A regional education authority buys quadcopter kits by open tender for its technical colleges. Students build a 5-inch freestyle FPV quadcopter, fly it by video goggles, crash it often and mend it at the bench. This order is for the bare frame. Motors, propellers, boards, cameras, antennas and battery come under other contracts, so the frame must take their common fittings.

A broken arm must be changed without taking out the electronics. The pilot's camera needs shielding from a nose-first crash and from motor vibration, and its angle is reset by hand at the field. Flying is outdoors in dry weather, from grass and concrete. This is a mid-priced product: cost counts, but so does repair.

The maker is a small model-aircraft workshop. It stocks no carbon-fibre sheet, and its printers run rigid filament only.

| Item | Target or limit |
|---|---|
| Volume | 1,500 a year |
| Bare frame | 220 g; 240 x 225 x 70 mm |
| Flying mass | 0.85 kg, with 0.25 kg battery and 0.16 kg action camera |
| Thrust | 17 N per motor |
| Propellers | 5.1 inch; discs at least 10 mm apart |
| Crash | 400 N rearward on each side of the pilot's camera; 50 N sideways on the action camera's hinge |
| Pilot's camera | 20 mm wide, two M2 screws a side, 6 mm apart; tilt 0 to 45° |
| Motor | four M3 on a 16 mm circle |
| Board stack | 30.5 or 20 mm square, M3; up to 38 mm wide, 20 mm tall |
| Video transmitter | 30.5, 25.5 or 20 mm square |
| Battery plug | XT60 panel type, leads 4.5 mm thick |
| Action camera | three-finger M5 hinge |
| Antennas | SMA socket; receiver T antenna |
| Arm change | at most 4 frame screws |
| Flat ground | hard parts at least 2 mm clear |

The designer's answer:

**What full throttle and a crash ask for**

Four motors give 4 × 17 = 68 N on 0.85 kg, which is 80 m/s². The 0.25 kg battery then presses on its seat with 20 N and the 0.16 kg action camera with 12.8 N. Each arm lifts 17 N at its tip. The crash loads are 400 N on each side of the pilot's camera and 50 N across the action camera's hinge. Students will exceed all of these, so the pieces that break must be cheap and quick to change.

**Where the propellers go**

A 5.1 inch disc is 129.5 mm across. A true X with discs 10 mm apart puts the motors 140 mm apart, and the discs then reach within 5 mm of the centre line, over the body. Spread until it clears a 36 mm body, a true X needs arms 117 mm long. I choose a wide X instead: 112 mm from centre to motor, arms 39.3° off the crosswise line. Motors stand 173 mm apart across and 142 mm lengthwise, so the discs clear each other by 12.3 mm and the body by about 3.5 mm in plan. The arms bend about a fifth less than the longer ones would.

**An arm that comes out alone**

A single X-shaped base plate has the fewest pieces, but one broken arm scraps it and brings the electronics out. So the arms are separate. Their roots lie between a 3.5 mm bottom plate and a 4 mm mid plate, and butt against a central key that two screws hold. Each root takes two M3 screws and is forked round the heads of the stack screws. With its own two screws out, the arm slides away diagonally while the stack stays put. One arm shape serves all four corners, turned over for the other side, so a college stocks one spare.

**Sheet for arms and plates**

Carbon sheet is not in stock. Aluminium of the same thicknesses would bring the frame to an estimated 305 g, over the limit. Phenolic laminate is light and routs cleanly, so the three plates, the arms and the key are made of it, with 0.4 mm chamfers along their outlines.

The arm is 5 mm thick and about 12 mm wide where it leaves the clamp, 73.6 mm from the motor. Thrust gives 17 × 73.6 / 50 = 25 MPa there. The tip rises about 17 × 73.6³ / (3 × 7,000 × 109) = 3 mm. At 4 mm thick it would rise nearly 6 mm.

The root pries on the mid plate's edge with 17 × 103 / 29 = 60 N, 6 mm beyond the outer screw. A 2.5 mm plate would take about 40 MPa across the nut hole and may crack from about 45 N at the arm's tip, before the arm. The mid plate is therefore 4 mm thick, which makes it 40 × (2.5 / 4)² = 16 MPa and 45 × (4 / 2.5)² = 115 N. The bottom plate is pried the same way when an arm is struck from above. Its smaller holes leave 9.7 mm of width, so 3.5 mm is enough: 60 × 6 × 6 / (9.7 × 3.5²) = 18 MPa, or about 99 N at the tip. The skids are 8 mm tall to suit; at 7 mm the screw heads would stand only 1.85 mm off the ground.

Laminate this thin holds no lasting M3 thread, so ten steel press nuts carry the threads: six for the clamp and four for the large stack pattern.

**The height of the electronics bay**

The battery leads set it, not the boards. The plug stands in the tail of the 2 mm top plate, and its solder cups end 17.5 mm above the deck. A 4.5 mm lead bent at 13.5 mm radius needs 13.5 + 2.25 = 15.75 mm, which leaves 1.75 mm over the deck with 28 mm standoffs. The leads then run forward under the video transmitter.

At the board stack, 25.3 mm stays free between the press nuts and the battery strap. The top plate has no window under either strap. There 20 N in the middle of a 56 mm span gives 20 × 56 / 4 / 16.7 = 17 MPa. A 2 mm rubber pad keeps the battery off screw heads 1.65 mm high.

**Guarding and tilting the pilot's camera**

Two milled 6061-T6 cheeks, 5 mm thick, stand beside the camera and tie all three plates together. Laminate cheeks could not take M3 threads in their edges. Peak stress under 400 N is an estimated 110 MPa, still to be tested, against a yield near 275 MPa.

Bolting the camera straight to the cheeks would pass motor vibration into the picture. So a silicone pad sits in each cheek, and a small TPU mount turns in it. The mount's 6 mm hub in a 5.2 mm bore holds the angle by friction while the screws are slack. Tightened, the camera's own screws squeeze the pad and lock it. A lug in a curved slot ends the travel at 0 and 45°. No motor is needed.

**Soft pieces that fold**

Skids, side panels, receiver holder, antenna mounts, camera mounts and action camera mount are TPU, which folds in a crash and springs back. The printers cannot run it, and rigid filament would crack in these snaps and thin walls. They are injection-moulded: 6,000 skids and 3,000 camera mounts a year use their tools well, the single pieces less so. Moulding asks for clear parting faces, cored-out thick spots and lips soft enough to strip.

Most of them need few screws. Sleeves with a 4.8 mm bore grip the 5 mm standoffs, and each skid snaps over an arm tip until the motor screws clamp it. The camera pads are compression-moulded, the battery pad is die-cut and the standoffs are turned.

**Ways for wires**

Motor wires leave through notches in the feet of the side panels and run along the arms. A 15 × 12 mm window in each panel admits a USB plug. The receiver lies in a holder under the rear deck, its signal lead rising through a slot. Its T antenna clips in behind the deck, below the video antenna's socket.

Plugs, straps, press nuts and screws are bought. Unplugging the battery is the only power cut on the frame.

**Building and mending**

Key and arms go on the bottom plate, then the mid plate with its nuts, then six screws from below. Cheeks follow with pads and camera mounts in place, then standoffs, receiver holder, antenna mounts and side panels. The top plate comes with its plug and battery pad. Action camera mount, straps and skids go on last. The frame's own M3, M2.5 and M2 screws get medium threadlocker.

**Check against the brief**

- Mass: met on paper. A count of the pieces comes to about 208 g, to be weighed.
- Size: met, about 212 × 201 × 65 mm.
- Propeller gap: met, 12.3 mm.
- Thrust: arm and mid plate hold by calculation; the slotted bottom plate is to be tested.
- Battery and action camera at full throttle: the top plate holds, at 17 MPa against roughly 100 MPa for the laminate; the soft camera mount is to be tested.
- Nose and hinge crash loads: to be tested.
- Pilot's camera: fit and tilt met, 20 mm between mounts and 0 to 45°. How much vibration the pads keep out is not shown and must be measured in flight.
- Motor, stack, transmitter, plug, hinge and antenna fittings: met.
- Board room: met, 25.3 mm high above the press nuts and at least 42 mm wide over the boards' height.
- Arm change: screw count met, with two frame screws. That the plates outlast the arm is not yet shown. By the sums so far, the arm breaks at 70 to 90 N, the bottom plate's edge at 99 N and the mid plate at 115 N; the slotted bottom plate is to be tested.
- Ground: met, lowest frame screw heads 2.85 mm up. The materials suit dry weather; skid wear on concrete is to be tested.
- Volume: the processes suit 1,500 a year. Price: not costed; moulds and milling must be priced before release.

The main weakness is arm stiffness. A 3 mm rise at full thrust, and an estimated 60 Hz resonance with the motor fitted, will need careful flight-controller filtering. Steady flight is still to be proved; failing that, the arms must be thicker or wider. An arm should break at an estimated 70 to 90 N, before either plate cracks at a screw hole, so spare arms matter most. A cracked mid plate would still bring the electronics out, and the sums leave out the bottom plate's slots and the strain of the mid plate's pressed nuts; both must be worked in. Before release, arms must be broken on a built frame, upward and downward, to see that both plates outlast them; a plate that cracks first must be thickened. Six frame screws and eight motor screws also clamp through TPU on washers without metal sleeves. The TPU will relax, and threadlocker, not preload, keeps the frame's six in; the motor screws need it too. This stays open until sleeves are added to carry the clamping force.

design.py (build123d, millimetres) builds the pieces and their assembly, and ends with product, the parts list, where each made piece names the folder of its shop programs. Its other words: bodies: what moves as one, the first standing still; joins: how the copies of a body hold; joints: a tree, each at 0 in the pose drawn; holds_by: the pair that keeps a setting, or hand, or load; flexible: thin and springy; stops: copies that meet at the end of a range; order: each copy with the way it comes from, and how far; show: about six seconds of the product at work; comes_out: pulls right out; in_place: wound, tied or threaded where it sits; carries: the load of its use; yearly: how many are made in a year; spec: the ratings, loads, sizes and flows of such a product. Part 1 of 2:

FILE: design.py
"""5-inch freestyle FPV quadcopter frame kit, wide X version, standing on its skids with the nose toward -y."""

import math

from build123d import *


# Outlines are lists of corners (x, y, radius); a HALF is one side of a symmetric one.

# ---- Materials
LAMINATE = "phenolic laminate"
ELASTOMER = "TPU"
ALLOY = "aluminium 6061-T6"

# ---- Rotor axes
WHEELBASE = 224
MOTOR_REACH = WHEELBASE / 2
ARM_ANGLE = 39.3  # from the crosswise centre line
THRUST = 17  # newtons from a 2207 motor with a 5.1 inch propeller
FLYING_KG, PACK_KG, ACTION_CAMERA_KG, ANTENNA_KG = 0.85, 0.25, 0.16, 0.01
NOSE_KNOCK, SIDE_KNOCK = 400, 50  # newtons: on each cheek in a crash at 100 g, and across the action camera's hinge
MOTOR_CIRCLE = 16  # motor mount 16 x 16: four M3 on this circle
MOTOR_RELIEF = 6  # for the clip of the motor's shaft
MOTOR_ROOM = 30  # diameter kept free for the motor's base and bell

# ---- Heights
BOTTOM_T, ARM_T, MID_T, TOP_T = 3.5, 5, 4, 2  # the bottom and mid plates outlast the arm
SKID_H = 8
STANDOFF_L = 28  # room for the stack, and for the battery leads to bend under the plug
Z_ARM = SKID_H
Z_BOTTOM = Z_ARM - BOTTOM_T
Z_MID = Z_ARM + ARM_T
Z_DECK = Z_MID + MID_T
Z_TOP = Z_DECK + STANDOFF_L
Z_ROOF = Z_TOP + TOP_T
EDGE = 0.4  # chamfer on the laminate's outlines

# ---- Holes
M3, M3_CLEAR, M3_MOULDED, M3_CORE, M3_PITCH = 3, 3.2, 3.4, 2.5, 0.5
M2, M2_CLEAR, M2_MOULDED, M2_CORE, M2_PITCH = 2, 2.2, 2.4, 1.6, 0.4
M25_CLEAR = 2.7
TAP_DEPTH, CORE_DEPTH = 5.2, 6.2  # blind M3 threads
NUT_HOLE, NUT_SHANK_L, NUT_D, NUT_H = 4.2, 1.5, 5.6, 1.5  # broaching nut M3
NUT_SHANK = 4.28  # its knurl, 4.68 over the crests, cuts into the hole's wall
CAGE_X = 14.5  # line of the cheeks and middle standoffs
OUTER_SCREW = (25, 20.5)
INNER_SCREW = (CAGE_X, 28)
KEY_SCREW = (16, 0)
NOSE_SCREW = (CAGE_X, -71.5)
REAR_SCREW = (12.5, 77)
STACK_LARGE, STACK_SMALL = 30.5, 20  # flight stack, M3
VTX_Y = 52.5
VTX_PATTERNS = [(30.5, M3_CLEAR), (25.5, M25_CLEAR), (20, M2_CLEAR)]  # video transmitter: square, hole
ACTION_SCREWS = [(CAGE_X, -78.5), (CAGE_X, -63.5)]

# ---- Clamp: the lobe of the bottom and mid plates over one arm root
WAIST = 22.5
CLAMP_END = 31.5
LOBE = [(WAIST, 7.9, 5), (33.4, 19.4, 0.6), (26.3, 28.9, 0.6), (22.7, 26.3, 4.5)]
CLAMP_CORNER = (16.6, CLAMP_END, 2.5)

# ---- Bottom plate
NOSE_HALF = [(0, -79.1, 8), (11.7, -75.2, 3), (17.8, -75.2, 1.3), (17.8, -57, 2), (15.7, -54, 2), (15.7, -31.6, 4)]
POCKET_DEPTH = 1
NOSE_POCKET_HALF = [(0, -71.7, 0.9), (6.1, -65.2, 1.5), (6.1, -58.4, 1.5), (0, -52, 0.9)]
SIDE_POCKETS = [
    [(9.6, -55.6, 0.9), (9.6, -46.1, 1.5), (2.8, -39.1, 0.9), (2.8, -48.6, 1.5)],
    [(7.2, -37.5, 0.9), (7.2, -20.1, 1.5), (2.8, -15.5, 0.9), (2.8, -32.9, 1.5)],
    [(2.4, 10.8, 0.9), (6.6, 15.1, 1.5), (6.6, 18.8, 1.5), (4.6, 20.7, 1), (4.6, 24.9, 0.9), (2.4, 24.9, 0.9)],
]
SLOT_FROM, SLOT_TO, SLOT_W, SLOT_POINT = 10, 25.3, 6, 1.9  # along the diagonal; the heads of the stack screws pass through

# ---- Mid plate
DECK_HALF = [(18.6, 29.6, 1.5), (17.8, 40.4, 1.5), (16.3, 42.4, 1.5), (15.8, 63.7, 1.5), (18.5, 66.4, 1), (15.1, 80.6, 2.8), (11.2, 80.6, 2.5), (6, 75.3, 1.5)]
MID_WINDOW_HALF = [(0, -17, 2), (6, -11, 2), (6, 11, 2), (0, 17, 2)]
LEAD_SLOT = (39, 8, 4)  # y, length, width: the receiver's lead

# ---- Key and arm roots
KEY_W, KEY_SHOULDER, KEY_POINT = 7, 12, 15.5
ROOT_GAP, ROOT_HEEL = 0.1, 10
FORK_W = 7.4  # room for the heads of the stack screws

# ---- Arm: u along it, v across it
ARM_INNER_EDGE = [(50, 5.3, 150), (69, 4.8, 300)]
ARM_OUTER_EDGE = [(43, -5.8, 100), (66, -4.8, 300)]
ARM_PAD_HALF = [(-13.6, 5.45, 20), (-6.3, 10.45, 2), (-0.3, 6.7, 6.5), (6.1, 10.3, 2.2)]  # from the motor's axis
ARM_TIP_HALF = [(10.4, 6.3, 2.5), (13.4, 7.6, 3), (18.8, 5.6, 10), (22.4, 0, 4.6)]

# ---- Top plate
STRAP_YS = (0, VTX_Y)
STRAP_WAIST = 12.5
TOP_HALF = [
    (0, -74, 8), (10.5, -81.5, 2), (17.6, -81.5, 2.5), (17.6, -61, 2), (15.5, -58, 2), (15.5, -33, 2), (17.8, -30.5, 2), (17.8, -25.5, 2),
    (15.5, -23, 2), (15.5, -13.4, 1.5), (STRAP_WAIST, -11, 1.5), (STRAP_WAIST, 11, 1.5), (15.5, 13.4, 1.5), (15.5, 23, 2), (17.8, 25.5, 2),
    (17.8, 30.5, 2), (14.6, 34, 2), (14.6, 40.2, 1.5), (STRAP_WAIST, 41.8, 1.5), (STRAP_WAIST, 63.2, 1.5), (14.1, 64.6, 1.5), (14.1, 71.5, 2),
    (16, 74.5, 2), (16, 79.5, 2), (13.6, 89, 2), (10, 91, 2),
]
TOP_WINDOW_YS = (-44, -20, 20)  # the plate is whole under both straps
TOP_WINDOW_HALF = [(0, -8.5, 2), (6.5, -4, 2), (6.5, 4, 2), (0, 8.5, 2)]

# ---- Battery pad and straps
PAD_T = 2  # it keeps the pack off the screw heads
PAD_WINDOW_YS = (-20, 0, 20, 40, 60)
BATTERY_PAD_HALF = [(10.5, -31.5, 2), (10.5, -24.5, 1), (STRAP_WAIST, -22, 1), (STRAP_WAIST, 22, 1), (10.5, 24.5, 1), (10.5, 31.5, 1),
                    (STRAP_WAIST, 34, 1), (STRAP_WAIST, 67, 2), (8, 72, 2)]
STRAP_W, STRAP_T = 20, 1.2
BUCKLE = (9, 23, 2)

# ---- XT60 panel plug; its two 12 AWG leads, 4.5 thick, bend forward at R13.5 and run along the deck, under the video transmitter
PLUG_Y = 84.3
PLUG_W, PLUG_D, PLUG_CORNER, PLUG_PINS = 15.6, 8.2, 2.6, 7.2  # XT60 mating face
PLUG_SCREWS, PLUG_FLANGE_L, PLUG_FLANGE_T, PLUG_H = 20.5, 27, 4, 12.5
PLUG_PLAY = 0.15
PLUG_WALL, PLUG_MOUTH = 0.8, 8
PIN_D, PIN_GRIP, CUP_D, CUP_BORE, CUP_L = 3.5, 0.06, 4.2, 3.2, 4

# ---- Cheeks: outlines are (y, z)
CHEEK_T = 5
CHEEK_IN = CAGE_X - CHEEK_T / 2
CHEEK_TIP, CHEEK_BACK = -90.2, -25.3
CHEEK_OUTLINE = [(-75.3, Z_ARM, 0.5), (-57, Z_ARM, 1), (-47, Z_DECK, 4), (CHEEK_BACK, Z_DECK, 0.5), (CHEEK_BACK, Z_TOP, 0.5), (-82.5, Z_TOP, 2),
                 (CHEEK_TIP, 34.5, 2), (CHEEK_TIP, 23, 2), (-82.3, 15.3, 1.5), (-79.3, 14.3, 3.5)]
CHEEK_WINDOWS = {
    "rear window": [(-68, 10.8, 1.8), (-58, 10.8, 3), (-48.3, 19.7, 3), (-41, 19.7, 3), (-28.5, 30.5, 3), (-28.5, 34.5, 3), (-32.5, 42.3, 3), (-59.8, 42.3, 2),
                    (-62.8, 34.5, 3), (-62.8, 20.5, 3), (-68, 16.3, 1.8)],
    "front window": [(-87.2, 24, 1.8), (-82.5, 18.5, 1.8), (-82, 28, 3), (-76.5, 35, 1.8), (-83, 38.5, 1.8), (-87.2, 33.5, 1.8)],
    "top window": [(-75.3, 37.7, 1.8), (-66.7, 37.7, 1.8), (-66.7, 42.5, 1.8), (-75.3, 42.5, 1.8)],
}
RECESS_FROM, RECESS_TO, RECESS_DEPTH = -60.5, -30.6, 1.3  # the outer face steps in behind the foot
TIP_FROM, TIP_DEPTH = -86.3, 1.6  # the inner face steps out beside the lens, at 45 degrees
CHEEK_EDGE = 0.3
PANEL_SCREW = (-34.5, 21)

# ---- Camera tilt: the camera's side screws, M1.6 or M2 x 8, go through mount and pad, and lock the angle by squeezing the silicone
TILT_Y, TILT_Z = -70.5, 29.5
TILT_RANGE = 45
LUG_ANGLE = -90  # from the tail: on a level camera the lock screw stands under the pivot screw
PAD_ANGLE = LUG_ANGLE - TILT_RANGE / 2
CAMERA_W, CAMERA_SCREWS = 20, 6  # across the camera, and between its two side screws; a 14 mm nano camera goes in with its own adapter
SEAT_HALF = [(-5.7, 3.4, 3.5), (6, 7.8, 3.5), (10.4, 3.4, 3.5)]  # the pad's seat in the cheek, from the pivot along the middle of the curved slot
FLANGE_RIM, FLANGE_T = 0.8, 0.8
BEAD, BEAD_T = 0.4, 0.7
PAD_BORE, PAD_WEB, PAD_RIM = 5.2, 4.4, 1.2
MOUNT_T = 1.2
MOUNT_HALF = [(-5.5, 4.5, 3), (2.5, 12.4, 3), (10, 4.5, 3)]  # from the pivot toward the lug
HUB_D, HEAD_ROOM = 6, 4.1  # the hub is tight in the pad, and keeps the angle while the screws are slack
LIP_D, LIP_T, LIP_LEAD = 7.4, 1.8, 0.9  # it snaps through the pad's bore, and the pivot screw draws it down on the web
LUG_D, LUG_L = 4, 2.6  # round the lock screw: it keys the mount to the camera, backs the web under the screw's washer, and ends the tilt

# ---- Standoff
STANDOFF_D, STANDOFF_EDGE = 5, 0.3
SLEEVE_D, SLEEVE_BORE, SLEEVE_LEAD = 7.2, STANDOFF_D - 0.2, 0.4  # of the TPU pieces that are pushed over it and grip it

# ---- Skid: u from the motor's axis, v across
SKID_PLATE_T = 2
SKID_HALF = [(-4.9, 0, 4.5), (0.6, 6.9, 14), (6, 10.4, 2.2), (10, 7.8, 2), (12.5, 9.2, 3), (19.7, 6.8, 12), (24.2, 0, 5.8)]
FOOT_TOP_HALF = [(6, 4, 1), (12.5, 8.9, 3), (19.5, 6.6, 12), (23.9, 0, 5.4)]
FOOT_MID_HALF = [(6.5, 3.2, 1), (12.7, 7.3, 3), (18.6, 5.4, 10), (22.4, 0, 4.3)]
FOOT_SOLE_HALF = [(7, 2.4, 1), (12.9, 4.8, 3), (17.2, 3.4, 7), (19.9, 0, 2.6)]
SCALLOP_R, SCALLOP_SOLE_R, WASHER_ROOM = 4, 7, 7.5  # round the motor screws and their washers
KEEL_ROWS = [(-1.8, 2, 1.4, 0.2), (0.6, 2.3, 0.8, 3.2), (9.8, 2.3, 0.9, 5), (12, 2.3, 0.9, 5)]  # u, half widths at root and ridge, height
SKID_EDGE = 0.5
FOOT_HOLLOW = (15, 2.4, 4, 5.8)  # u, radii at its floor and mouth, depth
TOE_FROM, TOE_PLAY = 12, 0.2  # the cap over the arm's tip, and its room beside and above it
TOE_LIP_FROM, TOE_LIP, TOE_LIP_T, TOE_LEAD = 15.2, 2.4, 1.4, 0.6
PIP_D, PIP_H = MOTOR_RELIEF - TOE_PLAY, 0.8  # a ramp that snaps into the arm's centre hole

# ---- Receiver holder: y, half width, wall height, half width of the crown, height
HOLDER_TONGUE = [(25, 2.6, 3, 2, 4), (27.5, 4.6, 4.2, 4.2, ARM_T)]  # tucked between the bottom and mid plates, it holds the front end up
HOLDER_ROWS = [(CLAMP_END, 7.4, 4.2, 7, ARM_T), (37, 7.4, 4.2, 6.6, 5.2), (44, 7.4, 4.6, 5.3, 6.4), (45.8, 9.4, 3, 5.3, 6.4),
               (60.2, 9.4, 3, 5.3, 6.4), (61.9, 7.5, 4.5, 5.3, 6.4), (74.8, 6, 3.5, 5.5, 4)]
HOLDER_EAR = [(5, 61, 0), (15.2, 74.6, 0), (10.2, 79.6, 0), (5, 73.8, 0)]
EAR_D, EAR_T = 7.4, 1.6
RECEIVER_BAY = (53, 11.6, 19, 4.2)  # y, width, length, depth
LEAD_WAY = (29, 6.2, 2.8)  # from y, width, depth
HOLDER_NOTCH_Y = 72
HOLDER_VENT = (4.4, 53.1, 18.8, 1.5)  # x, y, length, width
HOLDER_GROOVE, GROOVE_W = [(37.3, 4.4), (44, 5.4), (61.9, 5.4), (68.3, 4.2)], 1.2  # (y, height of its floor)

# ---- Receiver antenna mount: it drops behind the deck, under the battery leads and the video antenna's socket
LOWER_SLEEVE_D, LOWER_SLEEVE_H = 8.6, 6
LEG_DROP, LEG_FOOT, LEG_TOP, LEG_END = 6, -4, 2, 110
LEG_PLAN = [(12.8, 79, 0), (16.6, 78.2, 0), (15.1, 84.5, 0), (15.5, 86.3, 0), (14.4, 93.3, 0), (12.5, LEG_END, 0), (8.5, LEG_END, 0), (10.9, 93.3, 0), (11.7, 87.2, 0), (12.8, 83, 0)]
LEG_SIDE = [(77, 0, 0), (81, 0, 0), (81, -LEG_DROP, 0), (93.3, -LEG_DROP, 0), (99, LEG_FOOT, 0), (107.3, LEG_FOOT, 0), (LEG_END, -1.5, 0), (LEG_END, LEG_TOP, 0),
            (87, LEG_TOP, 0), (81.5, LOWER_SLEEVE_H, 0), (77, LOWER_SLEEVE_H, 0)]
BAR_FROM, BAR_TO, BAR_H = 82.4, 87.2, 3.5
CLIP_W, CLIP_PROUD, CLIP_TO = 5, 2.2, 87.7  # its jaws stand free under the bar
CLIP_SEAT = (1.8, 0.8, 1.8, 2.6)  # bore, throat, mouth, depth of its axis: for the antenna's 1.13 coaxial lead
DIPOLE_Y, DIPOLE_SEAT = 101.5, (3, 2.2, 4, 2.5)  # likewise: it grips the 3.2 to 4 bar of a T antenna

# ---- Video antenna mount
UPPER_SLEEVE_H = STANDOFF_L - LOWER_SLEEVE_H
SHELF_FROM, SHELF_BEND, SHELF_END, SHELF_T, SHELF_SLOPE = 88.9, 92, 111, 2.5, 30
SHELF_HALF = [(14.6, SHELF_FROM, 0), (13.9, 95, 3), (10.6, 100.7, 4), (5.8, 104.2, 3), (5.1, SHELF_END, 1)]
RIM_HALF = [(15.6, 78, 0), (15.1, 88, 0), (14.1, 94.6, 0), (8.6, 98.3, 0), (6, 103.4, 0), (5.3, SHELF_END, 1)]  # a rib from each sleeve round the socket
RIM_ROOM_HALF = [(13, 78, 0), (13, 87, 0), (12.2, 94.6, 0), (5.3, 98.3, 0), (4.2, 100, 0), (4.2, 109, 1)]  # it keeps the socket's 8 mm hexagon from turning
RIM_ROOT_H, RIM_H, RIM_BEVEL = 10, 6.5, 1
SMA_Y, SMA_D = 105.4, 6.5  # SMA bulkhead socket, 1/4-36
TUBE_AT, TUBE_D, TUBE_BORE, TUBE_L, TUBE_LEAN, TUBE_SPREAD = (8.6, 95.8), 8.6, 6, 3.5, 24, 31  # for the two antennas of a digital transmitter
SPINE_W, SPINE_TO, SPINE_H, SPINE_WALL = 8, 99.2, 9, 1.4  # a channel that stiffens the shelf
SPINE_SLIT = (93.2, 6, 1)  # y, length, width

# ---- Side panel: y, the outer face's x at foot, belly and top, and the wall along x
PANEL_T, BEND_T = 1.5, 1.9
PANEL_FACE = CHEEK_IN + CHEEK_T - RECESS_DEPTH + PANEL_T
PANEL_NOSE = 1  # chamfer on its front edge
PANEL_ROWS = [(-44, *[PANEL_FACE] * 3, PANEL_T), (-31.8, *[PANEL_FACE] * 3, PANEL_T), (-28.5, 21.3, 21.3, 21.3, BEND_T),
              (-20, WAIST, 24.7, 20, PANEL_T), (20, WAIST, 24.7, 20, PANEL_T), (INNER_SCREW[1] - SLEEVE_D / 2, 20, 20, 20, BEND_T),
              (INNER_SCREW[1], *[CAGE_X + SLEEVE_D / 2 + 0.1] * 3, PANEL_T)]
PANEL_H, PANEL_BELLY, PANEL_RIM = STANDOFF_L, (3.5, 18), 1.4
PANEL_LEVELS = (0, *PANEL_BELLY, PANEL_H - PANEL_RIM, PANEL_H)
PANEL_BROW = [(-45, 8, 0), (-33, PANEL_H + 1, 0), (-45, PANEL_H + 1, 0)]  # (y, z): cut away over its screw
WIRE_NOTCH = [(9.5, -1, 0), (26.5, -1, 0), (25.5, 3, 0), (22.5, 6.5, 0), (15, 6.5, 0), (10.5, 2, 0)]  # (y, z): motor wires
USB_WINDOW = (0, 14, 15, 12)  # y, z, length, height: level with the flight controller, for a USB-C plug's 12.35 x 6.5 grip
VENT_YS, VENT = (-15.5, -12, 12, 15.5), (22, 5.5, 1.6)  # z, length, width

# ---- Action camera mount
ACTION_BASE_T, ACTION_RIM = 2, 3.2
FINGER_T, FINGER_GAP, FINGER_R, HINGE_H = 3, 3.2, 7.5, 10.6  # three-finger action camera hinge, M5
HINGE_Y = sum(y for _, y in ACTION_SCREWS) / 2
HINGE_HALF_W = 1.5 * FINGER_T + FINGER_GAP
M5, M5_CLEAR, M5_PITCH, HINGE_SCREW_L, HINGE_HEAD_D = 5, 5.5, 0.8, 20, 9
HEAD_SEAT_T = 0.8
BUTTRESS_W, BUTTRESS_H, BUTTRESS_TOE = 7.4, 5.5, 3.5  # between the screws, from the outer finger to the base's edge; the nut's boss braces the other side
SQUARE_NUT_AF, SQUARE_NUT_T, NUT_PLAY = 8, 4, 0.2  # DIN 557 M5
NIB, NIB_H = 0.6, 1.6  # two nibs snap over the nut, and keep it when the screw is out
NUT_HOLLOW = (3.2, 7, 4.4)  # cores out the boss from below
NUT_SEAT, NUT_BOSS_END, NUT_BOSS_W = 6.3, 11.9, 11.6  # from the middle finger to the face that the nut bears on, and to the boss's end

WASHER_T = 0.5
UP = (Align.CENTER, Align.CENTER, Align.MIN)
DOWN = (Align.CENTER, Align.CENTER, Align.MAX)


# ---- Outlines and patterns
def strokes(corners):
    """Each corner as the points of its rounding (start, middle, end), or as one point if it is sharp."""
    points = [Vector(x, y) for x, y, _ in corners]
    rounded = []
    for before, at, after, (_, _, radius) in zip(points[-1:] + points, points, points[1:] + points[:1], corners):
        back, on = (before - at).normalized(), (after - at).normalized()
        half = math.radians(back.get_angle(on)) / 2
        run, rise = radius / math.tan(half), radius / math.sin(half) - radius
        rounded.append((at + back * run, at + (back + on).normalized() * rise, at + on * run) if radius else (at,))
    return rounded


def outline(corners):
    """A face from corners (x, y, radius): straight sides, and tangent arcs between them."""
    bends = strokes(corners)
    with BuildSketch() as sketch:
        with BuildLine():
            add([Edge.make_three_point_arc(*bend) for bend in bends if len(bend) == 3])
            add([Edge.make_line(bend[-1], following[0]) for bend, following in zip(bends, bends[1:] + bends[:1])])
        make_face()
    return sketch.sketch


def across_x(corners):
    return [(-x, y, r) for x, y, r in reversed(corners)]


def across_y(corners):
    return [(x, -y, r) for x, y, r in reversed(corners)]


def whole(half):
    """A half outline with its mirror image across x."""
    return half + across_x([c for c in half if c[0]])


def whole_along(half):
    """The +y half of an outline that runs toward +x, after its mirror image across y."""
    return [(x, -y, r) for x, y, r in half if y] + half[::-1]


def moved(corners, dx=0, dy=0):
    return [(x + dx, y + dy, r) for x, y, r in corners]


def turned(corners, angle):
    c, s = math.cos(math.radians(angle)), math.sin(math.radians(angle))
    return [(x * c - y * s, x * s + y * c, *rest) for x, y, *rest in corners]


def pair(x, y):
    return [(x, y), (-x, y)]


def four(x, y):
    return pair(x, -y) + pair(x, y)


def square(side, y=0):
    return [(px, py + y) for px, py in four(side / 2, side / 2)]


def motor_holes():
    return square(MOTOR_CIRCLE / math.sqrt(2))


NUT_PLACES = four(*OUTER_SCREW) + pair(*KEY_SCREW)
STANDOFF_PLACES = pair(*INNER_SCREW) + pair(*REAR_SCREW)
ACTION_PLACES = [p for screw in ACTION_SCREWS for p in pair(*screw)]
ROOF_PLACES = four(*INNER_SCREW) + pair(*REAR_SCREW)


def stack_slots():
    half, shoulder = SLOT_W / 2, SLOT_POINT
    slot = [(SLOT_FROM, 0, 1.2), (SLOT_FROM + shoulder, -half, 1.2), (SLOT_TO - shoulder, -half, 1.2), (SLOT_TO, 0, 1.2), (SLOT_TO - shoulder, half, 1.2), (SLOT_FROM + shoulder, half, 1.2)]
    return [turned(slot, angle) for angle in (45, 135, 225, 315)]


def plug_section(play=0):
    """The XT60 body: square at plus, bevelled at minus."""
    w, d, c = PLUG_W / 2 + play, PLUG_D / 2 + play, PLUG_CORNER
    return [(-w, -d, 1.5), (w - c, -d, 1.5), (w, c - d, 1.5), (w, d - c, 1.5), (w - c, d, 1.5), (-w, d, 1.5)]


def snap_seat(bore, throat, mouth, depth):
    """A round seat, depth above y = 0, behind a throat that flares toward it."""
    neck = depth - bore / 2
    with BuildSketch() as seat:
        with Locations((0, depth)):
            Circle(bore / 2)
        Polygon(*[c[:2] for c in whole([(mouth / 2, 0, 0), (throat / 2, min(neck, mouth - throat), 0), (throat / 2, depth, 0)])], align=None)
    return seat.sketch


def arm_corners():
    key, fork, reach = KEY_W / 2 + ROOT_GAP, FORK_W / math.sqrt(2), STACK_LARGE / 2
    root = [LOBE[3], CLAMP_CORNER, (ROOT_HEEL, CLAMP_END, 3), (ROOT_GAP, CLAMP_END - ROOT_HEEL, 1), (ROOT_GAP, KEY_POINT + ROOT_GAP / 2, 1), (key, KEY_SHOULDER + ROOT_GAP / 2, 2),
            (key, key + fork, 0.6), (reach, reach + fork, FORK_W / 2 - 0.2), (reach + fork, reach, FORK_W / 2 - 0.2), (key + fork, key, 0.6), (WAIST, key, 0.6), LOBE[0]]
    end = moved(whole_along(ARM_PAD_HALF + ARM_TIP_HALF), MOTOR_REACH)
    return turned(root, -ARM_ANGLE) + ARM_OUTER_EDGE + end + ARM_INNER_EDGE[::-1]


# ---- Laminate pieces: chamfered faces, thickness, outline, holes {diameter: places}, windows, ways for leads, pockets
KEY_QUARTER = [(WAIST, KEY_W / 2, 1), (KEY_W / 2, KEY_W / 2, 1.5), (KEY_W / 2, KEY_SHOULDER, 2)]
BOTTOM_PLATE = dict(
    chamfered=[0],
    thickness=BOTTOM_T,
    corners=whole(NOSE_HALF + across_y(LOBE) + LOBE + [CLAMP_CORNER]),
    holes={M3_CLEAR: NUT_PLACES + four(*INNER_SCREW) + pair(*NOSE_SCREW)},
    windows=stack_slots(),
    pockets=[whole(NOSE_POCKET_HALF)] + SIDE_POCKETS + [across_x(p) for p in SIDE_POCKETS],
)
MID_PLATE = dict(
    chamfered=[-1, 0],
    thickness=MID_T,
    corners=whole(across_y(LOBE + [CLAMP_CORNER]) + LOBE + DECK_HALF),
    holes={
        NUT_HOLE: NUT_PLACES + square(STACK_LARGE),
        M3_CLEAR: ROOF_PLACES + square(STACK_SMALL) + square(VTX_PATTERNS[0][0], VTX_Y),
        **{d: square(side, VTX_Y) for side, d in VTX_PATTERNS[1:]},
    },
    windows=[whole(MID_WINDOW_HALF)],
    lead_ways=[moved(whole([(LEAD_SLOT[1] / 2, s * LEAD_SLOT[2] / 2, 1.8) for s in (-1, 1)]), 0, LEAD_SLOT[0])],
)
TOP_WINDOWS, PAD_WINDOWS = ([moved(whole(TOP_WINDOW_HALF), 0, y) for y in ys] for ys in (TOP_WINDOW_YS, PAD_WINDOW_YS))
TOP_PLATE = dict(
    chamfered=[-1, 0],
    thickness=TOP_T,
    corners=whole(TOP_HALF),
    holes={M3_CLEAR: ACTION_PLACES + ROOF_PLACES, M25_CLEAR: pair(PLUG_SCREWS / 2, PLUG_Y)},
    windows=TOP_WINDOWS + [moved(plug_section(PLUG_PLAY), 0, PLUG_Y)],
)
KEY = dict(
    chamfered=[-1],
    thickness=ARM_T,
    corners=whole([(0, -KEY_POINT, 1)] + across_y(KEY_QUARTER) + KEY_QUARTER + [(0, KEY_POINT, 1)]),
    holes={M3_CLEAR: pair(*KEY_SCREW)},
)
ARM = dict(
    chamfered=[0, -1],
    thickness=ARM_T,
    corners=arm_corners(),
    holes={M3_CLEAR: turned([OUTER_SCREW, INNER_SCREW], -ARM_ANGLE) + [(MOTOR_REACH + u, v) for u, v in motor_holes()], MOTOR_RELIEF: [(MOTOR_REACH, 0)]},
)


def laminate(chamfered, thickness, corners, holes, windows=(), lead_ways=(), pockets=()):
    """A routed plate on z = 0. chamfered: the faces on which the outline and the ways for leads are broken, 0 the lower and -1 the upper; pockets open downward."""
    with BuildPart() as plate:
        extrude(outline(corners), thickness, dir=(0, 0, 1))
        for way in lead_ways:
            extrude(outline(way), thickness, dir=(0, 0, 1), mode=Mode.SUBTRACT)
        for face in chamfered:
            chamfer(plate.faces().sort_by(Axis.Z)[face].edges(), EDGE)
        for d, places in holes.items():
            with Locations(*places):
                Hole(d / 2)
        for window in windows:
            extrude(outline(window), thickness, dir=(0, 0, 1), mode=Mode.SUBTRACT)
        for pocket in pockets:
            extrude(outline(pocket), POCKET_DEPTH, dir=(0, 0, 1), mode=Mode.SUBTRACT)
            chamfer(plate.edges(Select.LAST).group_by(Axis.Z)[0], EDGE)
    return plate.part


def make_bottom_plate():
    return laminate(**BOTTOM_PLATE)


def make_mid_plate():
    return laminate(**MID_PLATE)


def make_top_plate():
    return laminate(**TOP_PLATE)


def make_key():
    return laminate(**KEY)


def make_arm():
    """One arm for all four corners: it is turned over for the other side."""
    return laminate(**ARM)


# ---- Aluminium pieces
CHEEK_SEAT = moved(turned(whole_along(SEAT_HALF), PAD_ANGLE), TILT_Y, TILT_Z)
CHEEK_TOP_TAPS = [(y, Z_TOP) for _, y in ACTION_SCREWS] + [(-INNER_SCREW[1], Z_TOP)]
CHEEK_FOOT_TAPS = [(NOSE_SCREW[1], Z_ARM), (-INNER_SCREW[1], Z_DECK)]


def blind_thread():
    """The room of a blind M3 hole, from z = 0 down."""
    point = M3_CORE / 2 / math.tan(math.radians(59))
    with BuildPart() as room:
        with BuildSketch(Plane.XZ):
            Polygon((0, 0), (0, -CORE_DEPTH - point), (M3_CORE / 2, -CORE_DEPTH), (M3_CORE / 2, -TAP_DEPTH), (M3 / 2, -TAP_DEPTH), (M3 / 2, 0), align=None)
        revolve(axis=Axis.Z)
    return room.part


def make_left_cheek():
    """Lying on its inner face: X is the frame's y, and Y its z."""
    with BuildPart() as cheek:
        extrude(outline(CHEEK_OUTLINE), CHEEK_T, dir=(0, 0, 1))
        chamfer(cheek.faces().sort_by(Axis.Z)[-1].edges(), CHEEK_EDGE)
        for window in (CHEEK_SEAT, *CHEEK_WINDOWS.values()):
            extrude(outline(window), CHEEK_T, dir=(0, 0, 1), mode=Mode.SUBTRACT)
        with Locations((RECESS_FROM, 0, CHEEK_T)):
            Box(RECESS_TO - RECESS_FROM, Z_ROOF, RECESS_DEPTH, align=(Align.MIN, Align.MIN, Align.MAX), mode=Mode.SUBTRACT)
        with BuildSketch(Plane.XZ):
            Polygon((TIP_FROM, 0), (TIP_FROM - TIP_DEPTH, TIP_DEPTH), (CHEEK_TIP - 1, TIP_DEPTH), (CHEEK_TIP - 1, 0), align=None)
        extrude(amount=-Z_ROOF, mode=Mode.SUBTRACT)
        with Locations(PANEL_SCREW):
            Hole(M2 / 2)
        for taps, way in ((CHEEK_TOP_TAPS, 1), (CHEEK_FOOT_TAPS, -1)):
            with Locations(*[Plane((y, z, CHEEK_T / 2), z_dir=(0, way, 0)) for y, z in taps]):
                add(blind_thread(), mode=Mode.SUBTRACT)
    return cheek.part


def make_right_cheek():
    with BuildPart() as cheek:
        add(make_left_cheek())
        mirror(about=Plane.XY, mode=Mode.REPLACE)
    return cheek.part


def make_standoff():
    with BuildPart() as standoff:
        Cylinder(STANDOFF_D / 2, STANDOFF_L, align=UP)
        chamfer(standoff.edges().filter_by(GeomType.CIRCLE), STANDOFF_EDGE)
        with Locations(Plane.XY.offset(STANDOFF_L), Plane.YX):
            add(blind_thread(), mode=Mode.SUBTRACT)
    return standoff.part


# ---- Soft pieces
def pad_ways():
    """The room in the pad's web for the hub, the lug and the lock screw."""
    swing = Edge.make_circle(CAMERA_SCREWS, Plane.XY, -TILT_RANGE / 2, TILT_RANGE / 2)
    with BuildPart() as ways:
        Cylinder(PAD_BORE / 2, PAD_WEB, align=UP)
        for width, depth in ((LUG_D, LUG_L), (M2_CLEAR, PAD_WEB)):
            with BuildSketch():
                SlotArc(swing, width)
            extrude(amount=depth, dir=(0, 0, 1))
    return ways.part


def make_camera_pad():
    """A grommet along Z, from its flange outward; its bead snaps over the cheek's outer face."""
    seat, face = outline(whole_along(SEAT_HALF)), FLANGE_T + CHEEK_T
    flange, bead, crown, room = (offset(seat, by) for by in (FLANGE_RIM, BEAD, -BEAD / 2, -PAD_RIM))
    with BuildPart() as pad:
        extrude(flange, FLANGE_T, dir=(0, 0, 1))
        extrude(seat, face, dir=(0, 0, 1))
        loft([Plane.XY.offset(face) * bead, Plane.XY.offset(face + BEAD_T) * crown])
        extrude(Plane.XY.offset(PAD_WEB) * room, CHEEK_T, dir=(0, 0, 1), mode=Mode.SUBTRACT)
        add(pad_ways(), mode=Mode.SUBTRACT)
    return pad.part


def make_battery_pad():
    with BuildPart() as pad:
        extrude(outline(whole(BATTERY_PAD_HALF)), PAD_T, dir=(0, 0, 1))
        for window in PAD_WINDOWS:
            extrude(outline(window), PAD_T, dir=(0, 0, 1), mode=Mode.SUBTRACT)
    return pad.part


# ---- TPU pieces
def sleeve_bore(length):
    """The room for a standoff, from its lead-in on z = 0 upward."""
    with BuildPart() as bore:
        Cylinder(SLEEVE_BORE / 2, length, align=UP)
        Cone(SLEEVE_BORE / 2 + SLEEVE_LEAD, SLEEVE_BORE / 2, SLEEVE_LEAD, align=UP)
    return bore.part


def make_camera_mount():
    """The camera's side lies on z = 0; the hub turns in the pad, and its lip snaps through it."""
    hub_end = MOUNT_T + PAD_WEB
    lip = [(0, 0), (LIP_D / 2, 0), (LIP_D / 2, LIP_T - LIP_LEAD), (HUB_D / 2, LIP_T), (0, LIP_T)]
    with BuildPart() as mount:
        extrude(outline(whole_along(MOUNT_HALF)), MOUNT_T, dir=(0, 0, 1))
        Cylinder(HUB_D / 2, hub_end, align=UP)
        with BuildSketch(Plane.XZ):
            Polygon(*[(r, hub_end + z) for r, z in lip], align=None)
        revolve(axis=Axis.Z)
        with Locations((0, 0, hub_end + LIP_T - LIP_LEAD)):
            Cylinder(HEAD_ROOM / 2, LIP_T, align=UP, mode=Mode.SUBTRACT)
        with Locations((CAMERA_SCREWS, 0)):
            Cylinder(LUG_D / 2, MOUNT_T + LUG_L, align=UP)
        with Locations((0, 0), (CAMERA_SCREWS, 0)):
            Hole(M2_CLEAR / 2)
    return mount.part


def foot_hollow():
    u, floor_r, mouth_r, depth = FOOT_HOLLOW
    with BuildPart() as hollow:
        with Locations((u, 0, SKID_H)):
            Cone(floor_r, mouth_r, depth, align=DOWN)
    return hollow.part


def make_skid():
    """Sole on z = 0, the motor's axis at the origin, +X outward along the arm."""
    floor, roof = SKID_H - SKID_PLATE_T, SKID_H + ARM_T + TOE_PLAY
    holes = [p for p in motor_holes() if p[0] > 0]
    plan = outline(whole_along(SKID_HALF))
    pocket = offset(outline(whole_along([(*ARM_PAD_HALF[-1][:2], 0)] + ARM_TIP_HALF)), TOE_PLAY)
    with BuildPart() as plate:
        extrude(Plane.XY.offset(floor) * plan, SKID_PLATE_T, dir=(0, 0, 1))
        chamfer(plate.faces().sort_by(Axis.Z)[0].edges(), SKID_EDGE)
    with BuildPart() as pip:
        with Locations((0, 0, SKID_H)):
            Cylinder(PIP_D / 2, PIP_H, align=UP)
        with BuildSketch(Plane.XZ):
            Polygon((-PIP_D / 4, SKID_H), (PIP_D, SKID_H), (PIP_D, SKID_H + PIP_H), (PIP_D / 4, SKID_H + PIP_H), align=None)
        extrude(amount=PIP_D, both=True, mode=Mode.INTERSECT)
    with BuildPart() as skid:
        for z, half in ((0, FOOT_SOLE_HALF), (floor / 2, FOOT_MID_HALF), (floor + SKID_EDGE, FOOT_TOP_HALF)):
            with BuildSketch(Plane.XY.offset(z)):
                add(outline(whole_along(half)))
        loft()
        with Locations(*holes):
            Cone(SCALLOP_SOLE_R, SCALLOP_R, floor, align=UP, mode=Mode.SUBTRACT)
        for u, root, ridge, height in KEEL_ROWS:
            with BuildSketch(Plane.YZ.offset(u)):
                Polygon((-root, floor), (-ridge, floor - height), (ridge, floor - height), (root, floor), align=None)
        loft(ruled=True)
        with Locations(*holes):
            Cylinder(WASHER_ROOM / 2, floor, align=UP, mode=Mode.SUBTRACT)
        add([plate.part, pip.part])
        add(foot_hollow(), mode=Mode.SUBTRACT)
        with BuildSketch(Plane.XY.offset(SKID_H)):  # wall round the arm's tip
            add(plan)
            add(pocket, mode=Mode.SUBTRACT)
            split(bisect_by=Plane.YZ.offset(TOE_FROM))
        extrude(amount=roof - SKID_H, dir=(0, 0, 1))
        with BuildSketch(Plane.XY.offset(roof)):  # lip over it, and its lead-in
            add(plan)
            add(Pos(-TOE_LIP, 0) * pocket, mode=Mode.SUBTRACT)
            split(bisect_by=Plane.YZ.offset(TOE_LIP_FROM))
        extrude(amount=TOE_LIP_T, dir=(0, 0, 1))
        extrude(Pos(TOE_LEAD - TOE_LIP, 0, roof) * pocket, TOE_LIP_T, dir=(-1, 0, 1), mode=Mode.SUBTRACT)
        with Locations((0, 0, SKID_H + ARM_T - EDGE)):
            Cylinder(MOTOR_ROOM / 2, ARM_T, align=UP, mode=Mode.SUBTRACT)
        with Locations(*holes):
            Hole(M3_MOULDED / 2)
    return skid.part


def receiver_room():
    """The receiver's bay and the way of its leads, from z = 0 down."""
    with BuildPart() as room:
        with Locations((0, RECEIVER_BAY[0])):
            Box(*RECEIVER_BAY[1:], align=DOWN)
        with Locations((0, LEAD_WAY[0])):
            Box(LEAD_WAY[1], HOLDER_NOTCH_Y - LEAD_WAY[0], LEAD_WAY[2], align=(Align.CENTER, Align.MIN, Align.MAX))
    return room.part


def make_receiver_holder():
    """It hangs from z = 0, the underside of the rear deck."""
    with BuildPart() as holder:
        for y, half, wall, crown, height in HOLDER_TONGUE + HOLDER_ROWS:
            with BuildSketch(Plane.XZ.offset(-y)):
                Polygon((-half, 0), (-half, -wall), (-crown, -height), (crown, -height), (half, -wall), (half, 0), align=None)
        loft(ruled=True)
        for ear in (HOLDER_EAR, across_x(HOLDER_EAR)):
            extrude(outline(ear), EAR_T, dir=(0, 0, -1))
        with Locations(*pair(*REAR_SCREW)):
            Cylinder(EAR_D / 2, EAR_T, align=DOWN)
            Hole(M3_MOULDED / 2)
        add(receiver_room(), mode=Mode.SUBTRACT)
        with Locations((0, HOLDER_NOTCH_Y)):
            Box(LEAD_WAY[1], REAR_SCREW[1] - HOLDER_NOTCH_Y, SKID_H, align=(Align.CENTER, Align.MIN, Align.MAX), mode=Mode.SUBTRACT)
        with BuildSketch():
            with Locations(*pair(*HOLDER_VENT[:2])):
                SlotOverall(*HOLDER_VENT[2:], rotation=90)
        extrude(amount=-SKID_H, mode=Mode.SUBTRACT)
        with BuildSketch(Plane.YZ):
            Polygon((HOLDER_GROOVE[0][0], -SKID_H), *[(y, -height) for y, height in HOLDER_GROOVE], (HOLDER_GROOVE[-1][0], -SKID_H), align=None)
        extrude(amount=GROOVE_W / 2, both=True, mode=Mode.SUBTRACT)
    return holder.part


def make_receiver_antenna_mount():
    """Its sleeves stand on z = 0, the top of the rear deck."""
    clip = Plane.XZ.offset(-BAR_FROM) * Pos(0, -LEG_DROP - CLIP_PROUD)
    with BuildPart() as mount:
        for leg in (LEG_PLAN, across_x(LEG_PLAN)):
            extrude(outline(leg), STANDOFF_L, both=True)
        extrude(Plane.YZ * outline(LEG_SIDE), WAIST, both=True, mode=Mode.INTERSECT)
        extrude(Plane.YZ * Pos(DIPOLE_Y, LEG_FOOT) * snap_seat(*DIPOLE_SEAT), WAIST, both=True, mode=Mode.SUBTRACT)
        with Locations((0, BAR_FROM, -LEG_DROP)):
            Box(2 * CAGE_X, BAR_TO - BAR_FROM, BAR_H, align=(Align.CENTER, Align.MIN, Align.MIN))
        with BuildSketch(clip):
            RectangleRounded(CLIP_W, CLIP_PROUD + BAR_H, 1.5, align=(Align.CENTER, Align.MIN))
        extrude(amount=CLIP_TO - BAR_FROM, dir=(0, 1, 0))
        extrude(clip * snap_seat(*CLIP_SEAT), CLIP_TO - BAR_FROM, dir=(0, 1, 0), mode=Mode.SUBTRACT)
        with Locations(*pair(*REAR_SCREW)):
            Cylinder(LOWER_SLEEVE_D / 2, LOWER_SLEEVE_H, align=UP)
            add(sleeve_bore(LOWER_SLEEVE_H), mode=Mode.SUBTRACT)
    return mount.part


SHELF_FALL, SHELF_DEPTH = math.tan(math.radians(SHELF_SLOPE)), SHELF_T / math.cos(math.radians(SHELF_SLOPE))


def under_shelf(y, depth):
    """The corner (y, z) that lies so far under the shelf's upper face."""
    return y, -max(y - SHELF_BEND, 0) * SHELF_FALL - depth, 0


TUBE_PLACES = [Pos(x, *under_shelf(y, SHELF_DEPTH / 2)[:2]) * Rot(0, 0, -math.copysign(TUBE_SPREAD, x)) * Rot(-TUBE_LEAN, 0, 0) for x, y in pair(*TUBE_AT)]
SMA_PLACE = Pos(0, *under_shelf(SMA_Y, SHELF_DEPTH / 2)[:2]) * Rot(-SHELF_SLOPE, 0, 0)
ANTENNA_HOLES = [(place, TUBE_BORE, RIM_ROOT_H) for place in TUBE_PLACES] + [(SMA_PLACE, SMA_D, SHELF_T)]  # place, diameter, reach to each side


def make_video_antenna_mount():
    """Its top, z = 0, lies against the top plate; its shelf slopes so that the antennas lean back."""
    front, knee, inner = REAR_SCREW[1], SHELF_BEND + (RIM_ROOT_H - RIM_H) / SHELF_FALL, SPINE_TO - SPINE_WALL
    top = [under_shelf(y, 0) for y in (SHELF_END, SHELF_BEND, front)]
    shelf_side = top + [under_shelf(y, SHELF_DEPTH) for y in (front, SHELF_BEND, SHELF_END)]
    rim_side = top + [under_shelf(front, RIM_ROOT_H), under_shelf(knee, RIM_H), under_shelf(SHELF_END - RIM_BEVEL, RIM_H), under_shelf(SHELF_END, SHELF_DEPTH)]
    spine = [under_shelf(y, SHELF_DEPTH / 2) for y in (SPINE_TO, SHELF_BEND, SHELF_FROM)] + [under_shelf(SHELF_FROM, SPINE_H), (SPINE_TO, -SPINE_H, 0)]
    channel = [under_shelf(y, SHELF_DEPTH) for y in (inner, SHELF_BEND, SHELF_FROM)] + [under_shelf(SHELF_FROM, SPINE_H), (inner, -SPINE_H, 0)]
    with BuildPart() as rim:
        extrude(outline(whole(RIM_HALF)), STANDOFF_L, dir=(0, 0, -1))
        extrude(outline(whole(RIM_ROOM_HALF)), STANDOFF_L, dir=(0, 0, -1), mode=Mode.SUBTRACT)
        extrude(Plane.YZ * outline(rim_side), WAIST, both=True, mode=Mode.INTERSECT)
    with BuildPart() as mount:
        extrude(outline(whole(SHELF_HALF)), STANDOFF_L, dir=(0, 0, -1))
        extrude(Plane.YZ * outline(shelf_side), WAIST, both=True, mode=Mode.INTERSECT)
        add(rim.part)
        extrude(Plane.YZ * outline(spine), SPINE_W / 2, both=True)
        extrude(Plane.YZ * outline(channel), SPINE_W / 2 - SPINE_WALL, both=True, mode=Mode.SUBTRACT)
        with Locations(*TUBE_PLACES):
            Cylinder(TUBE_D / 2, TUBE_L, align=UP)
        for place, d, reach in ANTENNA_HOLES:
            with Locations(place):
                Cylinder(d / 2, 2 * reach, mode=Mode.SUBTRACT)
        with BuildSketch():
            with Locations((0, SPINE_SLIT[0])):
                SlotOverall(*SPINE_SLIT[1:], rotation=90)
        extrude(amount=-SPINE_H, mode=Mode.SUBTRACT)
        with Locations(*from_above(pair(*REAR_SCREW), -UPPER_SLEEVE_H)):
            Cylinder(SLEEVE_D / 2, UPPER_SLEEVE_H, align=UP)
            add(sleeve_bore(UPPER_SLEEVE_H), mode=Mode.SUBTRACT)
    return mount.part


def make_left_panel():
    """It stands on z = 0, the top of the mid plate, and bulges round the stack."""
    sections = []
    for y, foot, belly, top, wall in PANEL_ROWS:
        face = [(x, y, z) for x, z in zip((foot, belly, belly, top, top), PANEL_LEVELS)]
        sections.append(Face(Wire.make_polygon(face + [(x - wall, y, z) for x, y, z in reversed(face)])))
    web = [(x - wall / 2, y, 0) for y, x, _, _, wall in PANEL_ROWS[-2:]] + [(CAGE_X, y, 0) for y, *_ in PANEL_ROWS[:-3:-1]]  # from the wall to the sleeve
    with BuildPart() as panel:
        loft(sections, ruled=True)
        extrude(outline(web), PANEL_H, dir=(0, 0, 1))
        with Locations((PANEL_FACE, PANEL_ROWS[0][0])):
            Box(PANEL_NOSE * math.sqrt(2), PANEL_NOSE * math.sqrt(2), PANEL_H, rotation=(0, 0, 45), align=UP, mode=Mode.SUBTRACT)
        with BuildSketch(Plane.YZ):
            add([outline(PANEL_BROW), outline(WIRE_NOTCH), outline(across_x(WIRE_NOTCH))])
            with Locations(USB_WINDOW[:2]):
                RectangleRounded(*USB_WINDOW[2:], 2)
            with Locations(*[(y, VENT[0]) for y in VENT_YS]):
                SlotOverall(*VENT[1:], rotation=60)
            with Locations((PANEL_SCREW[0], PANEL_SCREW[1] - Z_DECK)):
                Circle(M2_MOULDED / 2)
        extrude(amount=2 * WAIST, dir=(1, 0, 0), mode=Mode.SUBTRACT)
        with Locations(INNER_SCREW):
            Cylinder(SLEEVE_D / 2, PANEL_H, align=UP)
            add(sleeve_bore(PANEL_H), mode=Mode.SUBTRACT)
    return panel.part


def make_right_panel():
    with BuildPart() as panel:
        add(make_left_panel())
        mirror(about=Plane.YZ, mode=Mode.REPLACE)
    return panel.part


def nut_hollow():
    with BuildPart() as hollow:
        with Locations((-NUT_SEAT - SQUARE_NUT_T / 2, 0)):
            Box(*NUT_HOLLOW, align=UP)
    return hollow.part


def make_action_camera_mount():
    """It stands on z = 0, the top of the top plate, with its hinge over the origin; its front is notched for the tilted lens."""
    places = [(x, y - HINGE_Y) for x, y in ACTION_PLACES]
    side, end = CAGE_X + ACTION_RIM, places[-1][1] + ACTION_RIM
    base = [(HINGE_HALF_W + 1, -FINGER_R, 1), (CAGE_X - ACTION_RIM, -end, 1), (side, -end, ACTION_RIM), (side, end, ACTION_RIM)]
    buttress = [(HINGE_HALF_W, 0, 0), (side, 0, 0), (side, BUTTRESS_TOE, 0), (CAGE_X, BUTTRESS_H, 0), (HINGE_HALF_W, BUTTRESS_H, 0)]
    half, over = (SQUARE_NUT_AF + NUT_PLAY) / 2, HINGE_H + SQUARE_NUT_AF / 2 + NUT_PLAY
    slot = [(half, HINGE_H - SQUARE_NUT_AF / 2, 0), (half, over, 0), (half - NIB, over, 0), (half - NIB, over + NIB, 0), (half, over + NIB_H, 0), (half, 2 * HINGE_H, 0)]
    with BuildPart() as mount:
        extrude(outline(whole(base)), ACTION_BASE_T, dir=(0, 0, 1))
        with Locations(*places):
            Hole(M3_MOULDED / 2)
        for x in (-HINGE_HALF_W, -FINGER_T / 2, HINGE_HALF_W - FINGER_T):
            with BuildSketch(Plane.YZ.offset(x)):
                Polygon((-FINGER_R, ACTION_BASE_T), (end, ACTION_BASE_T), (FINGER_R, HINGE_H), (-FINGER_R, HINGE_H), align=None)
                with Locations((0, HINGE_H)):
                    Circle(FINGER_R)
            extrude(amount=FINGER_T)
        extrude(Plane.XZ * outline(buttress), BUTTRESS_W / 2, both=True)
        with BuildSketch():  # boss round the nut
            with Locations((-NUT_BOSS_END, 0)):
                RectangleRounded(NUT_BOSS_END - HINGE_HALF_W + FINGER_T, NUT_BOSS_W, 1.5, align=(Align.MIN, Align.CENTER))
        extrude(amount=over + NIB_H)
        extrude(Plane.YZ.offset(-NUT_SEAT) * outline(whole(slot)), SQUARE_NUT_T + NUT_PLAY, dir=(-1, 0, 0), mode=Mode.SUBTRACT)
        add(nut_hollow(), mode=Mode.SUBTRACT)
        with Locations(sideways(HINGE_HALF_W, 0, HINGE_H)):
            Cone(HINGE_HEAD_D / 2 + HEAD_SEAT_T, HINGE_HEAD_D / 2, HEAD_SEAT_T, align=UP)
            Hole(M5_CLEAR / 2)
    return mount.part


# ---- Bought parts
def screw(d, length, head_d, head_h, key, rim):
    """A socket screw with a domed head on a rim of that height; the head stands on z = 0."""
    with BuildPart() as part:
        with BuildSketch(Plane.XZ):
            with BuildLine():
                crown, point = key * 0.62, d * 0.12
                Polyline((crown, head_h), (0, head_h), (0, -length), (d / 2 - point, -length), (d / 2, point - length), (d / 2, 0), (head_d / 2, 0), (head_d / 2, rim))
                RadiusArc((head_d / 2, rim), (crown, head_h), -head_d * 0.6)
            make_face()
        revolve(axis=Axis.Z)
        with BuildSketch(Plane.XY.offset(head_h)):
            RegularPolygon(key / 2, 6, major_radius=False)
        extrude(amount=-0.65 * head_h, mode=Mode.SUBTRACT)
    return part.part


def make_m3_screw(length):
    return screw(M3, length, 5.7, 1.65, 2, 0.25)  # ISO 7380


def make_plug_screw():
    return screw(2.5, 6, 4.7, 1.4, 1.5, 0.2)  # ISO 7380


def make_panel_screw():
    return screw(M2, 4, 5, 2, 1.5, 1.1)


def make_hinge_screw():
    return screw(M5, HINGE_SCREW_L, HINGE_HEAD_D, 2, 3, 1.4)


def make_washer():
    with BuildPart() as washer:
        Cylinder(3.5, WASHER_T, align=UP)  # ISO 7089 M3
        Hole(1.6)
    return washer.part


def make_press_nut():
    with BuildPart() as nut:
        Cylinder(NUT_D / 2, NUT_H, align=UP)
        Cylinder(NUT_SHANK / 2, NUT_SHANK_L, align=DOWN)
        Hole(M3 / 2)
    return nut.part

def make_square_nut():
    with BuildPart() as nut:
        Box(SQUARE_NUT_AF, SQUARE_NUT_AF, SQUARE_NUT_T, align=UP)
        Hole(M5 / 2)
    return nut.part


def make_power_plug():
    """The body of an XT60 male panel plug: its flange stands on z = 0, and its mouth opens upward."""
    bottom = PLUG_FLANGE_T - PLUG_H
    with BuildPart() as plug:
        with BuildSketch():
            SlotOverall(PLUG_FLANGE_L, PLUG_D)
            with Locations(*pair(PLUG_SCREWS / 2, 0)):
                Circle(1.25, mode=Mode.SUBTRACT)
        extrude(amount=PLUG_FLANGE_T)
        extrude(outline(plug_section()), bottom, dir=(0, 0, 1))
        extrude(Plane.XY.offset(PLUG_FLANGE_T) * outline(plug_section(-PLUG_WALL)), PLUG_MOUTH, dir=(0, 0, -1), mode=Mode.SUBTRACT)
        with Locations(*pair(PLUG_PINS / 2, 0)):
            Hole((PIN_D - PIN_GRIP) / 2)
    return plug.part


def make_plug_contact():
    """A gilded pin of that plug, above z = 0, with its solder cup below."""
    with BuildPart() as contact:
        Cylinder(PIN_D / 2, PLUG_H - 1, align=UP)
        fillet(contact.edges().sort_by(Axis.Z)[-1], PIN_D / 4)
        Cylinder(CUP_D / 2, CUP_L, align=DOWN)
        Cylinder(CUP_BORE / 2, CUP_L, align=DOWN, mode=Mode.SUBTRACT)
    return contact.part


def make_strap():
    """A hook-and-loop strap round the top plate and pad, with its buckle; z = 0 is the plate's underside."""
    height = TOP_T + PAD_T
    with BuildPart() as strap:
        with BuildSketch(Plane.XZ):
            with Locations((0, height / 2)):
                RectangleRounded(2 * (STRAP_WAIST + STRAP_T), height + 2 * STRAP_T, STRAP_T)
                Rectangle(2 * STRAP_WAIST, height, mode=Mode.SUBTRACT)
        extrude(amount=STRAP_W / 2, both=True)
        with BuildSketch(Plane.XY.offset(height + STRAP_T - BUCKLE[2] / 2)):
            with Locations((STRAP_WAIST / 2, 0)):
                RectangleRounded(*BUCKLE[:2], 2.5)
                RectangleRounded(BUCKLE[0] - 2 * BUCKLE[2], STRAP_W - 1, 0.8, mode=Mode.SUBTRACT)
        extrude(amount=BUCKLE[2])
    return strap.part


# ---- Places
def from_below(places, z):
    return [Pos(x, y, z) * Rot(180, 0, 0) for x, y in places]


def from_above(places, z):
    return [Pos(x, y, z) for x, y in places]


def sideways(x, y, z, angle=0):
    """Z points outward on the side of x, and X to the tail, or by that angle upward from it."""
    return Location(Plane((x, y, z), x_dir=(0, *turned([(1, 0)], angle)[0]), z_dir=(math.copysign(1, x), 0, 0)))


ARM_ANGLES = (ARM_ANGLE, 180 + ARM_ANGLE, 180 - ARM_ANGLE, -ARM_ANGLE)
ARM_PLACES = [Pos(0, 0, Z_ARM) * Rot(0, 0, a) for a in ARM_ANGLES[:2]] + [Pos(0, 0, Z_MID) * Rot(0, 0, a) * Rot(180, 0, 0) for a in ARM_ANGLES[2:]]
Z_EAR = Z_MID - EAR_T
Z_ACTION = Z_ROOF + ACTION_BASE_T
Z_HINGE = Z_ROOF + HINGE_H
HINGE_SCREW_TRAVEL = HINGE_SCREW_L - HEAD_SEAT_T - HINGE_HALF_W - NUT_SEAT  # until it leaves the nut

if __name__ == "__main__":
    arm, skid, standoff, pad, mount = make_arm(), make_skid(), make_standoff(), make_camera_pad(), make_camera_mount()
    m3x6, m3x8, m3x10, m3x14, m3x16 = (make_m3_screw(length) for length in (6, 8, 10, 14, 16))
    nut, washer, plug_screw, panel_screw, strap = make_press_nut(), make_washer(), make_plug_screw(), make_panel_screw(), make_strap()
    contact = make_plug_contact()
    assembly = Compound(children=[
        Pos(0, 0, Z_BOTTOM) * make_bottom_plate(),  # Bottom plate-1
        Pos(0, 0, Z_MID) * make_mid_plate(),  # Mid plate-1
        Pos(0, 0, Z_TOP) * make_top_plate(),  # Top plate-1
        Pos(0, 0, Z_ARM) * make_key(),  # Key-1
        *[place * arm for place in ARM_PLACES],  # Arm
        *[Rot(0, 0, a) * Pos(MOTOR_REACH, 0, 0) * skid for a in ARM_ANGLES],  # Skid
        Location(Plane.YZ.offset(CHEEK_IN)) * make_left_cheek(),  # Left cheek-1
        Location(Plane.YZ.offset(-CHEEK_IN)) * make_right_cheek(),  # Right cheek-1
        *[sideways(x, y, TILT_Z, PAD_ANGLE) * pad for x, y in pair(CHEEK_IN - FLANGE_T, TILT_Y)],  # Camera pad
        *[sideways(x, y, TILT_Z, LUG_ANGLE) * mount for x, y in pair(CAMERA_W / 2, TILT_Y)],  # Camera mount
        *[place * standoff for place in from_above(STANDOFF_PLACES, Z_DECK)],  # Standoff
        Pos(0, 0, Z_DECK) * make_left_panel(),  # Left panel-1
        Pos(0, 0, Z_DECK) * make_right_panel(),  # Right panel-1
        Pos(0, 0, Z_MID) * make_receiver_holder(),  # Receiver holder-1
        Pos(0, 0, Z_DECK) * make_receiver_antenna_mount(),  # Receiver antenna mount-1
        Pos(0, 0, Z_TOP) * make_video_antenna_mount(),  # Video antenna mount-1
        Pos(0, HINGE_Y, Z_ROOF) * make_action_camera_mount(),  # Action camera mount-1
        Pos(0, 0, Z_ROOF) * make_battery_pad(),  # Battery pad-1
        *[Pos(0, y, Z_TOP) * strap for y in STRAP_YS],  # Battery strap
        Pos(0, PLUG_Y, Z_ROOF) * make_power_plug(),  # Power plug-1
        *[place * contact for place in from_above(pair(PLUG_PINS / 2, PLUG_Y), Z_ROOF + PLUG_FLANGE_T - PLUG_H)],  # Plug contact
        *[place * nut for place in from_above(NUT_PLACES + square(STACK_LARGE), Z_DECK)],  # Press nut
        *[place * m3x14 for place in from_below(NUT_PLACES, Z_BOTTOM)],  # Clamp screw
        *[place * m3x16 for place in from_below(four(*INNER_SCREW), Z_BOTTOM)],  # Root screw
        *[place * m3x6 for place in from_above(ROOF_PLACES, Z_ROOF)],  # Plate screw
        *[place * washer for place in from_below(pair(*REAR_SCREW), Z_EAR) + from_above(ACTION_PLACES, Z_ACTION)],  # Washer
        *[place * m3x8 for place in from_below(pair(*NOSE_SCREW), Z_BOTTOM) + from_above(ACTION_PLACES, Z_ACTION + WASHER_T)],  # Mount screw
        *[place * m3x10 for place in from_below(pair(*REAR_SCREW), Z_EAR - WASHER_T)],  # Holder screw
        *[place * plug_screw for place in from_below(pair(PLUG_SCREWS / 2, PLUG_Y), Z_TOP)],  # Plug screw
        *[sideways(x, *PANEL_SCREW) * panel_screw for x in (PANEL_FACE, -PANEL_FACE)],  # Panel screw
        sideways(HINGE_HALF_W + HEAD_SEAT_T, HINGE_Y, Z_HINGE) * make_hinge_screw(),  # Hinge screw-1
        sideways(-NUT_SEAT, HINGE_Y, Z_HINGE) * make_square_nut(),  # Square nut-1
    ])


def made(name, material, finish, **more):
    return {name: {"folder": name.lower().replace(" ", "_"), "material": material, "finish": finish, **more}}


def thread(d, pitch, start, end, male=False):
    return {"male": male, "d": d, "pitch": pitch, "from": list(start), "to": list(end)}


def copies(name, first, last=None):
    return [f"{name}-{k}" for k in range(first, (last or first) + 1)]


def put(names, way, travel=30):
    return {"put": names, "from": list(way), "travel": travel}


ABOVE, BELOW, LEFT, RIGHT, BEHIND = (0, 0, 1), (0, 0, -1), (1, 0, 0), (-1, 0, 0), (0, 1, 0)
CARBON_GREY, BLACK, ANODISED = "#3d3c3c plastic", "#191919 plastic", "black anodised"
GRAVITY, FULL_THROTTLE = 9.81, 4 * THRUST / FLYING_KG  # metres a second squared
SIDES = [(1, "Left", LEFT, RIGHT), (2, "Right", RIGHT, LEFT)]

# Its one electric part is the XT60 plug, for a 6S pack of 22.2 V. The M3, M2.5 and M2 screws go in with medium threadlocker.
product = {
    "name": "5-inch freestyle FPV quadcopter frame",
    "yearly": 1500,
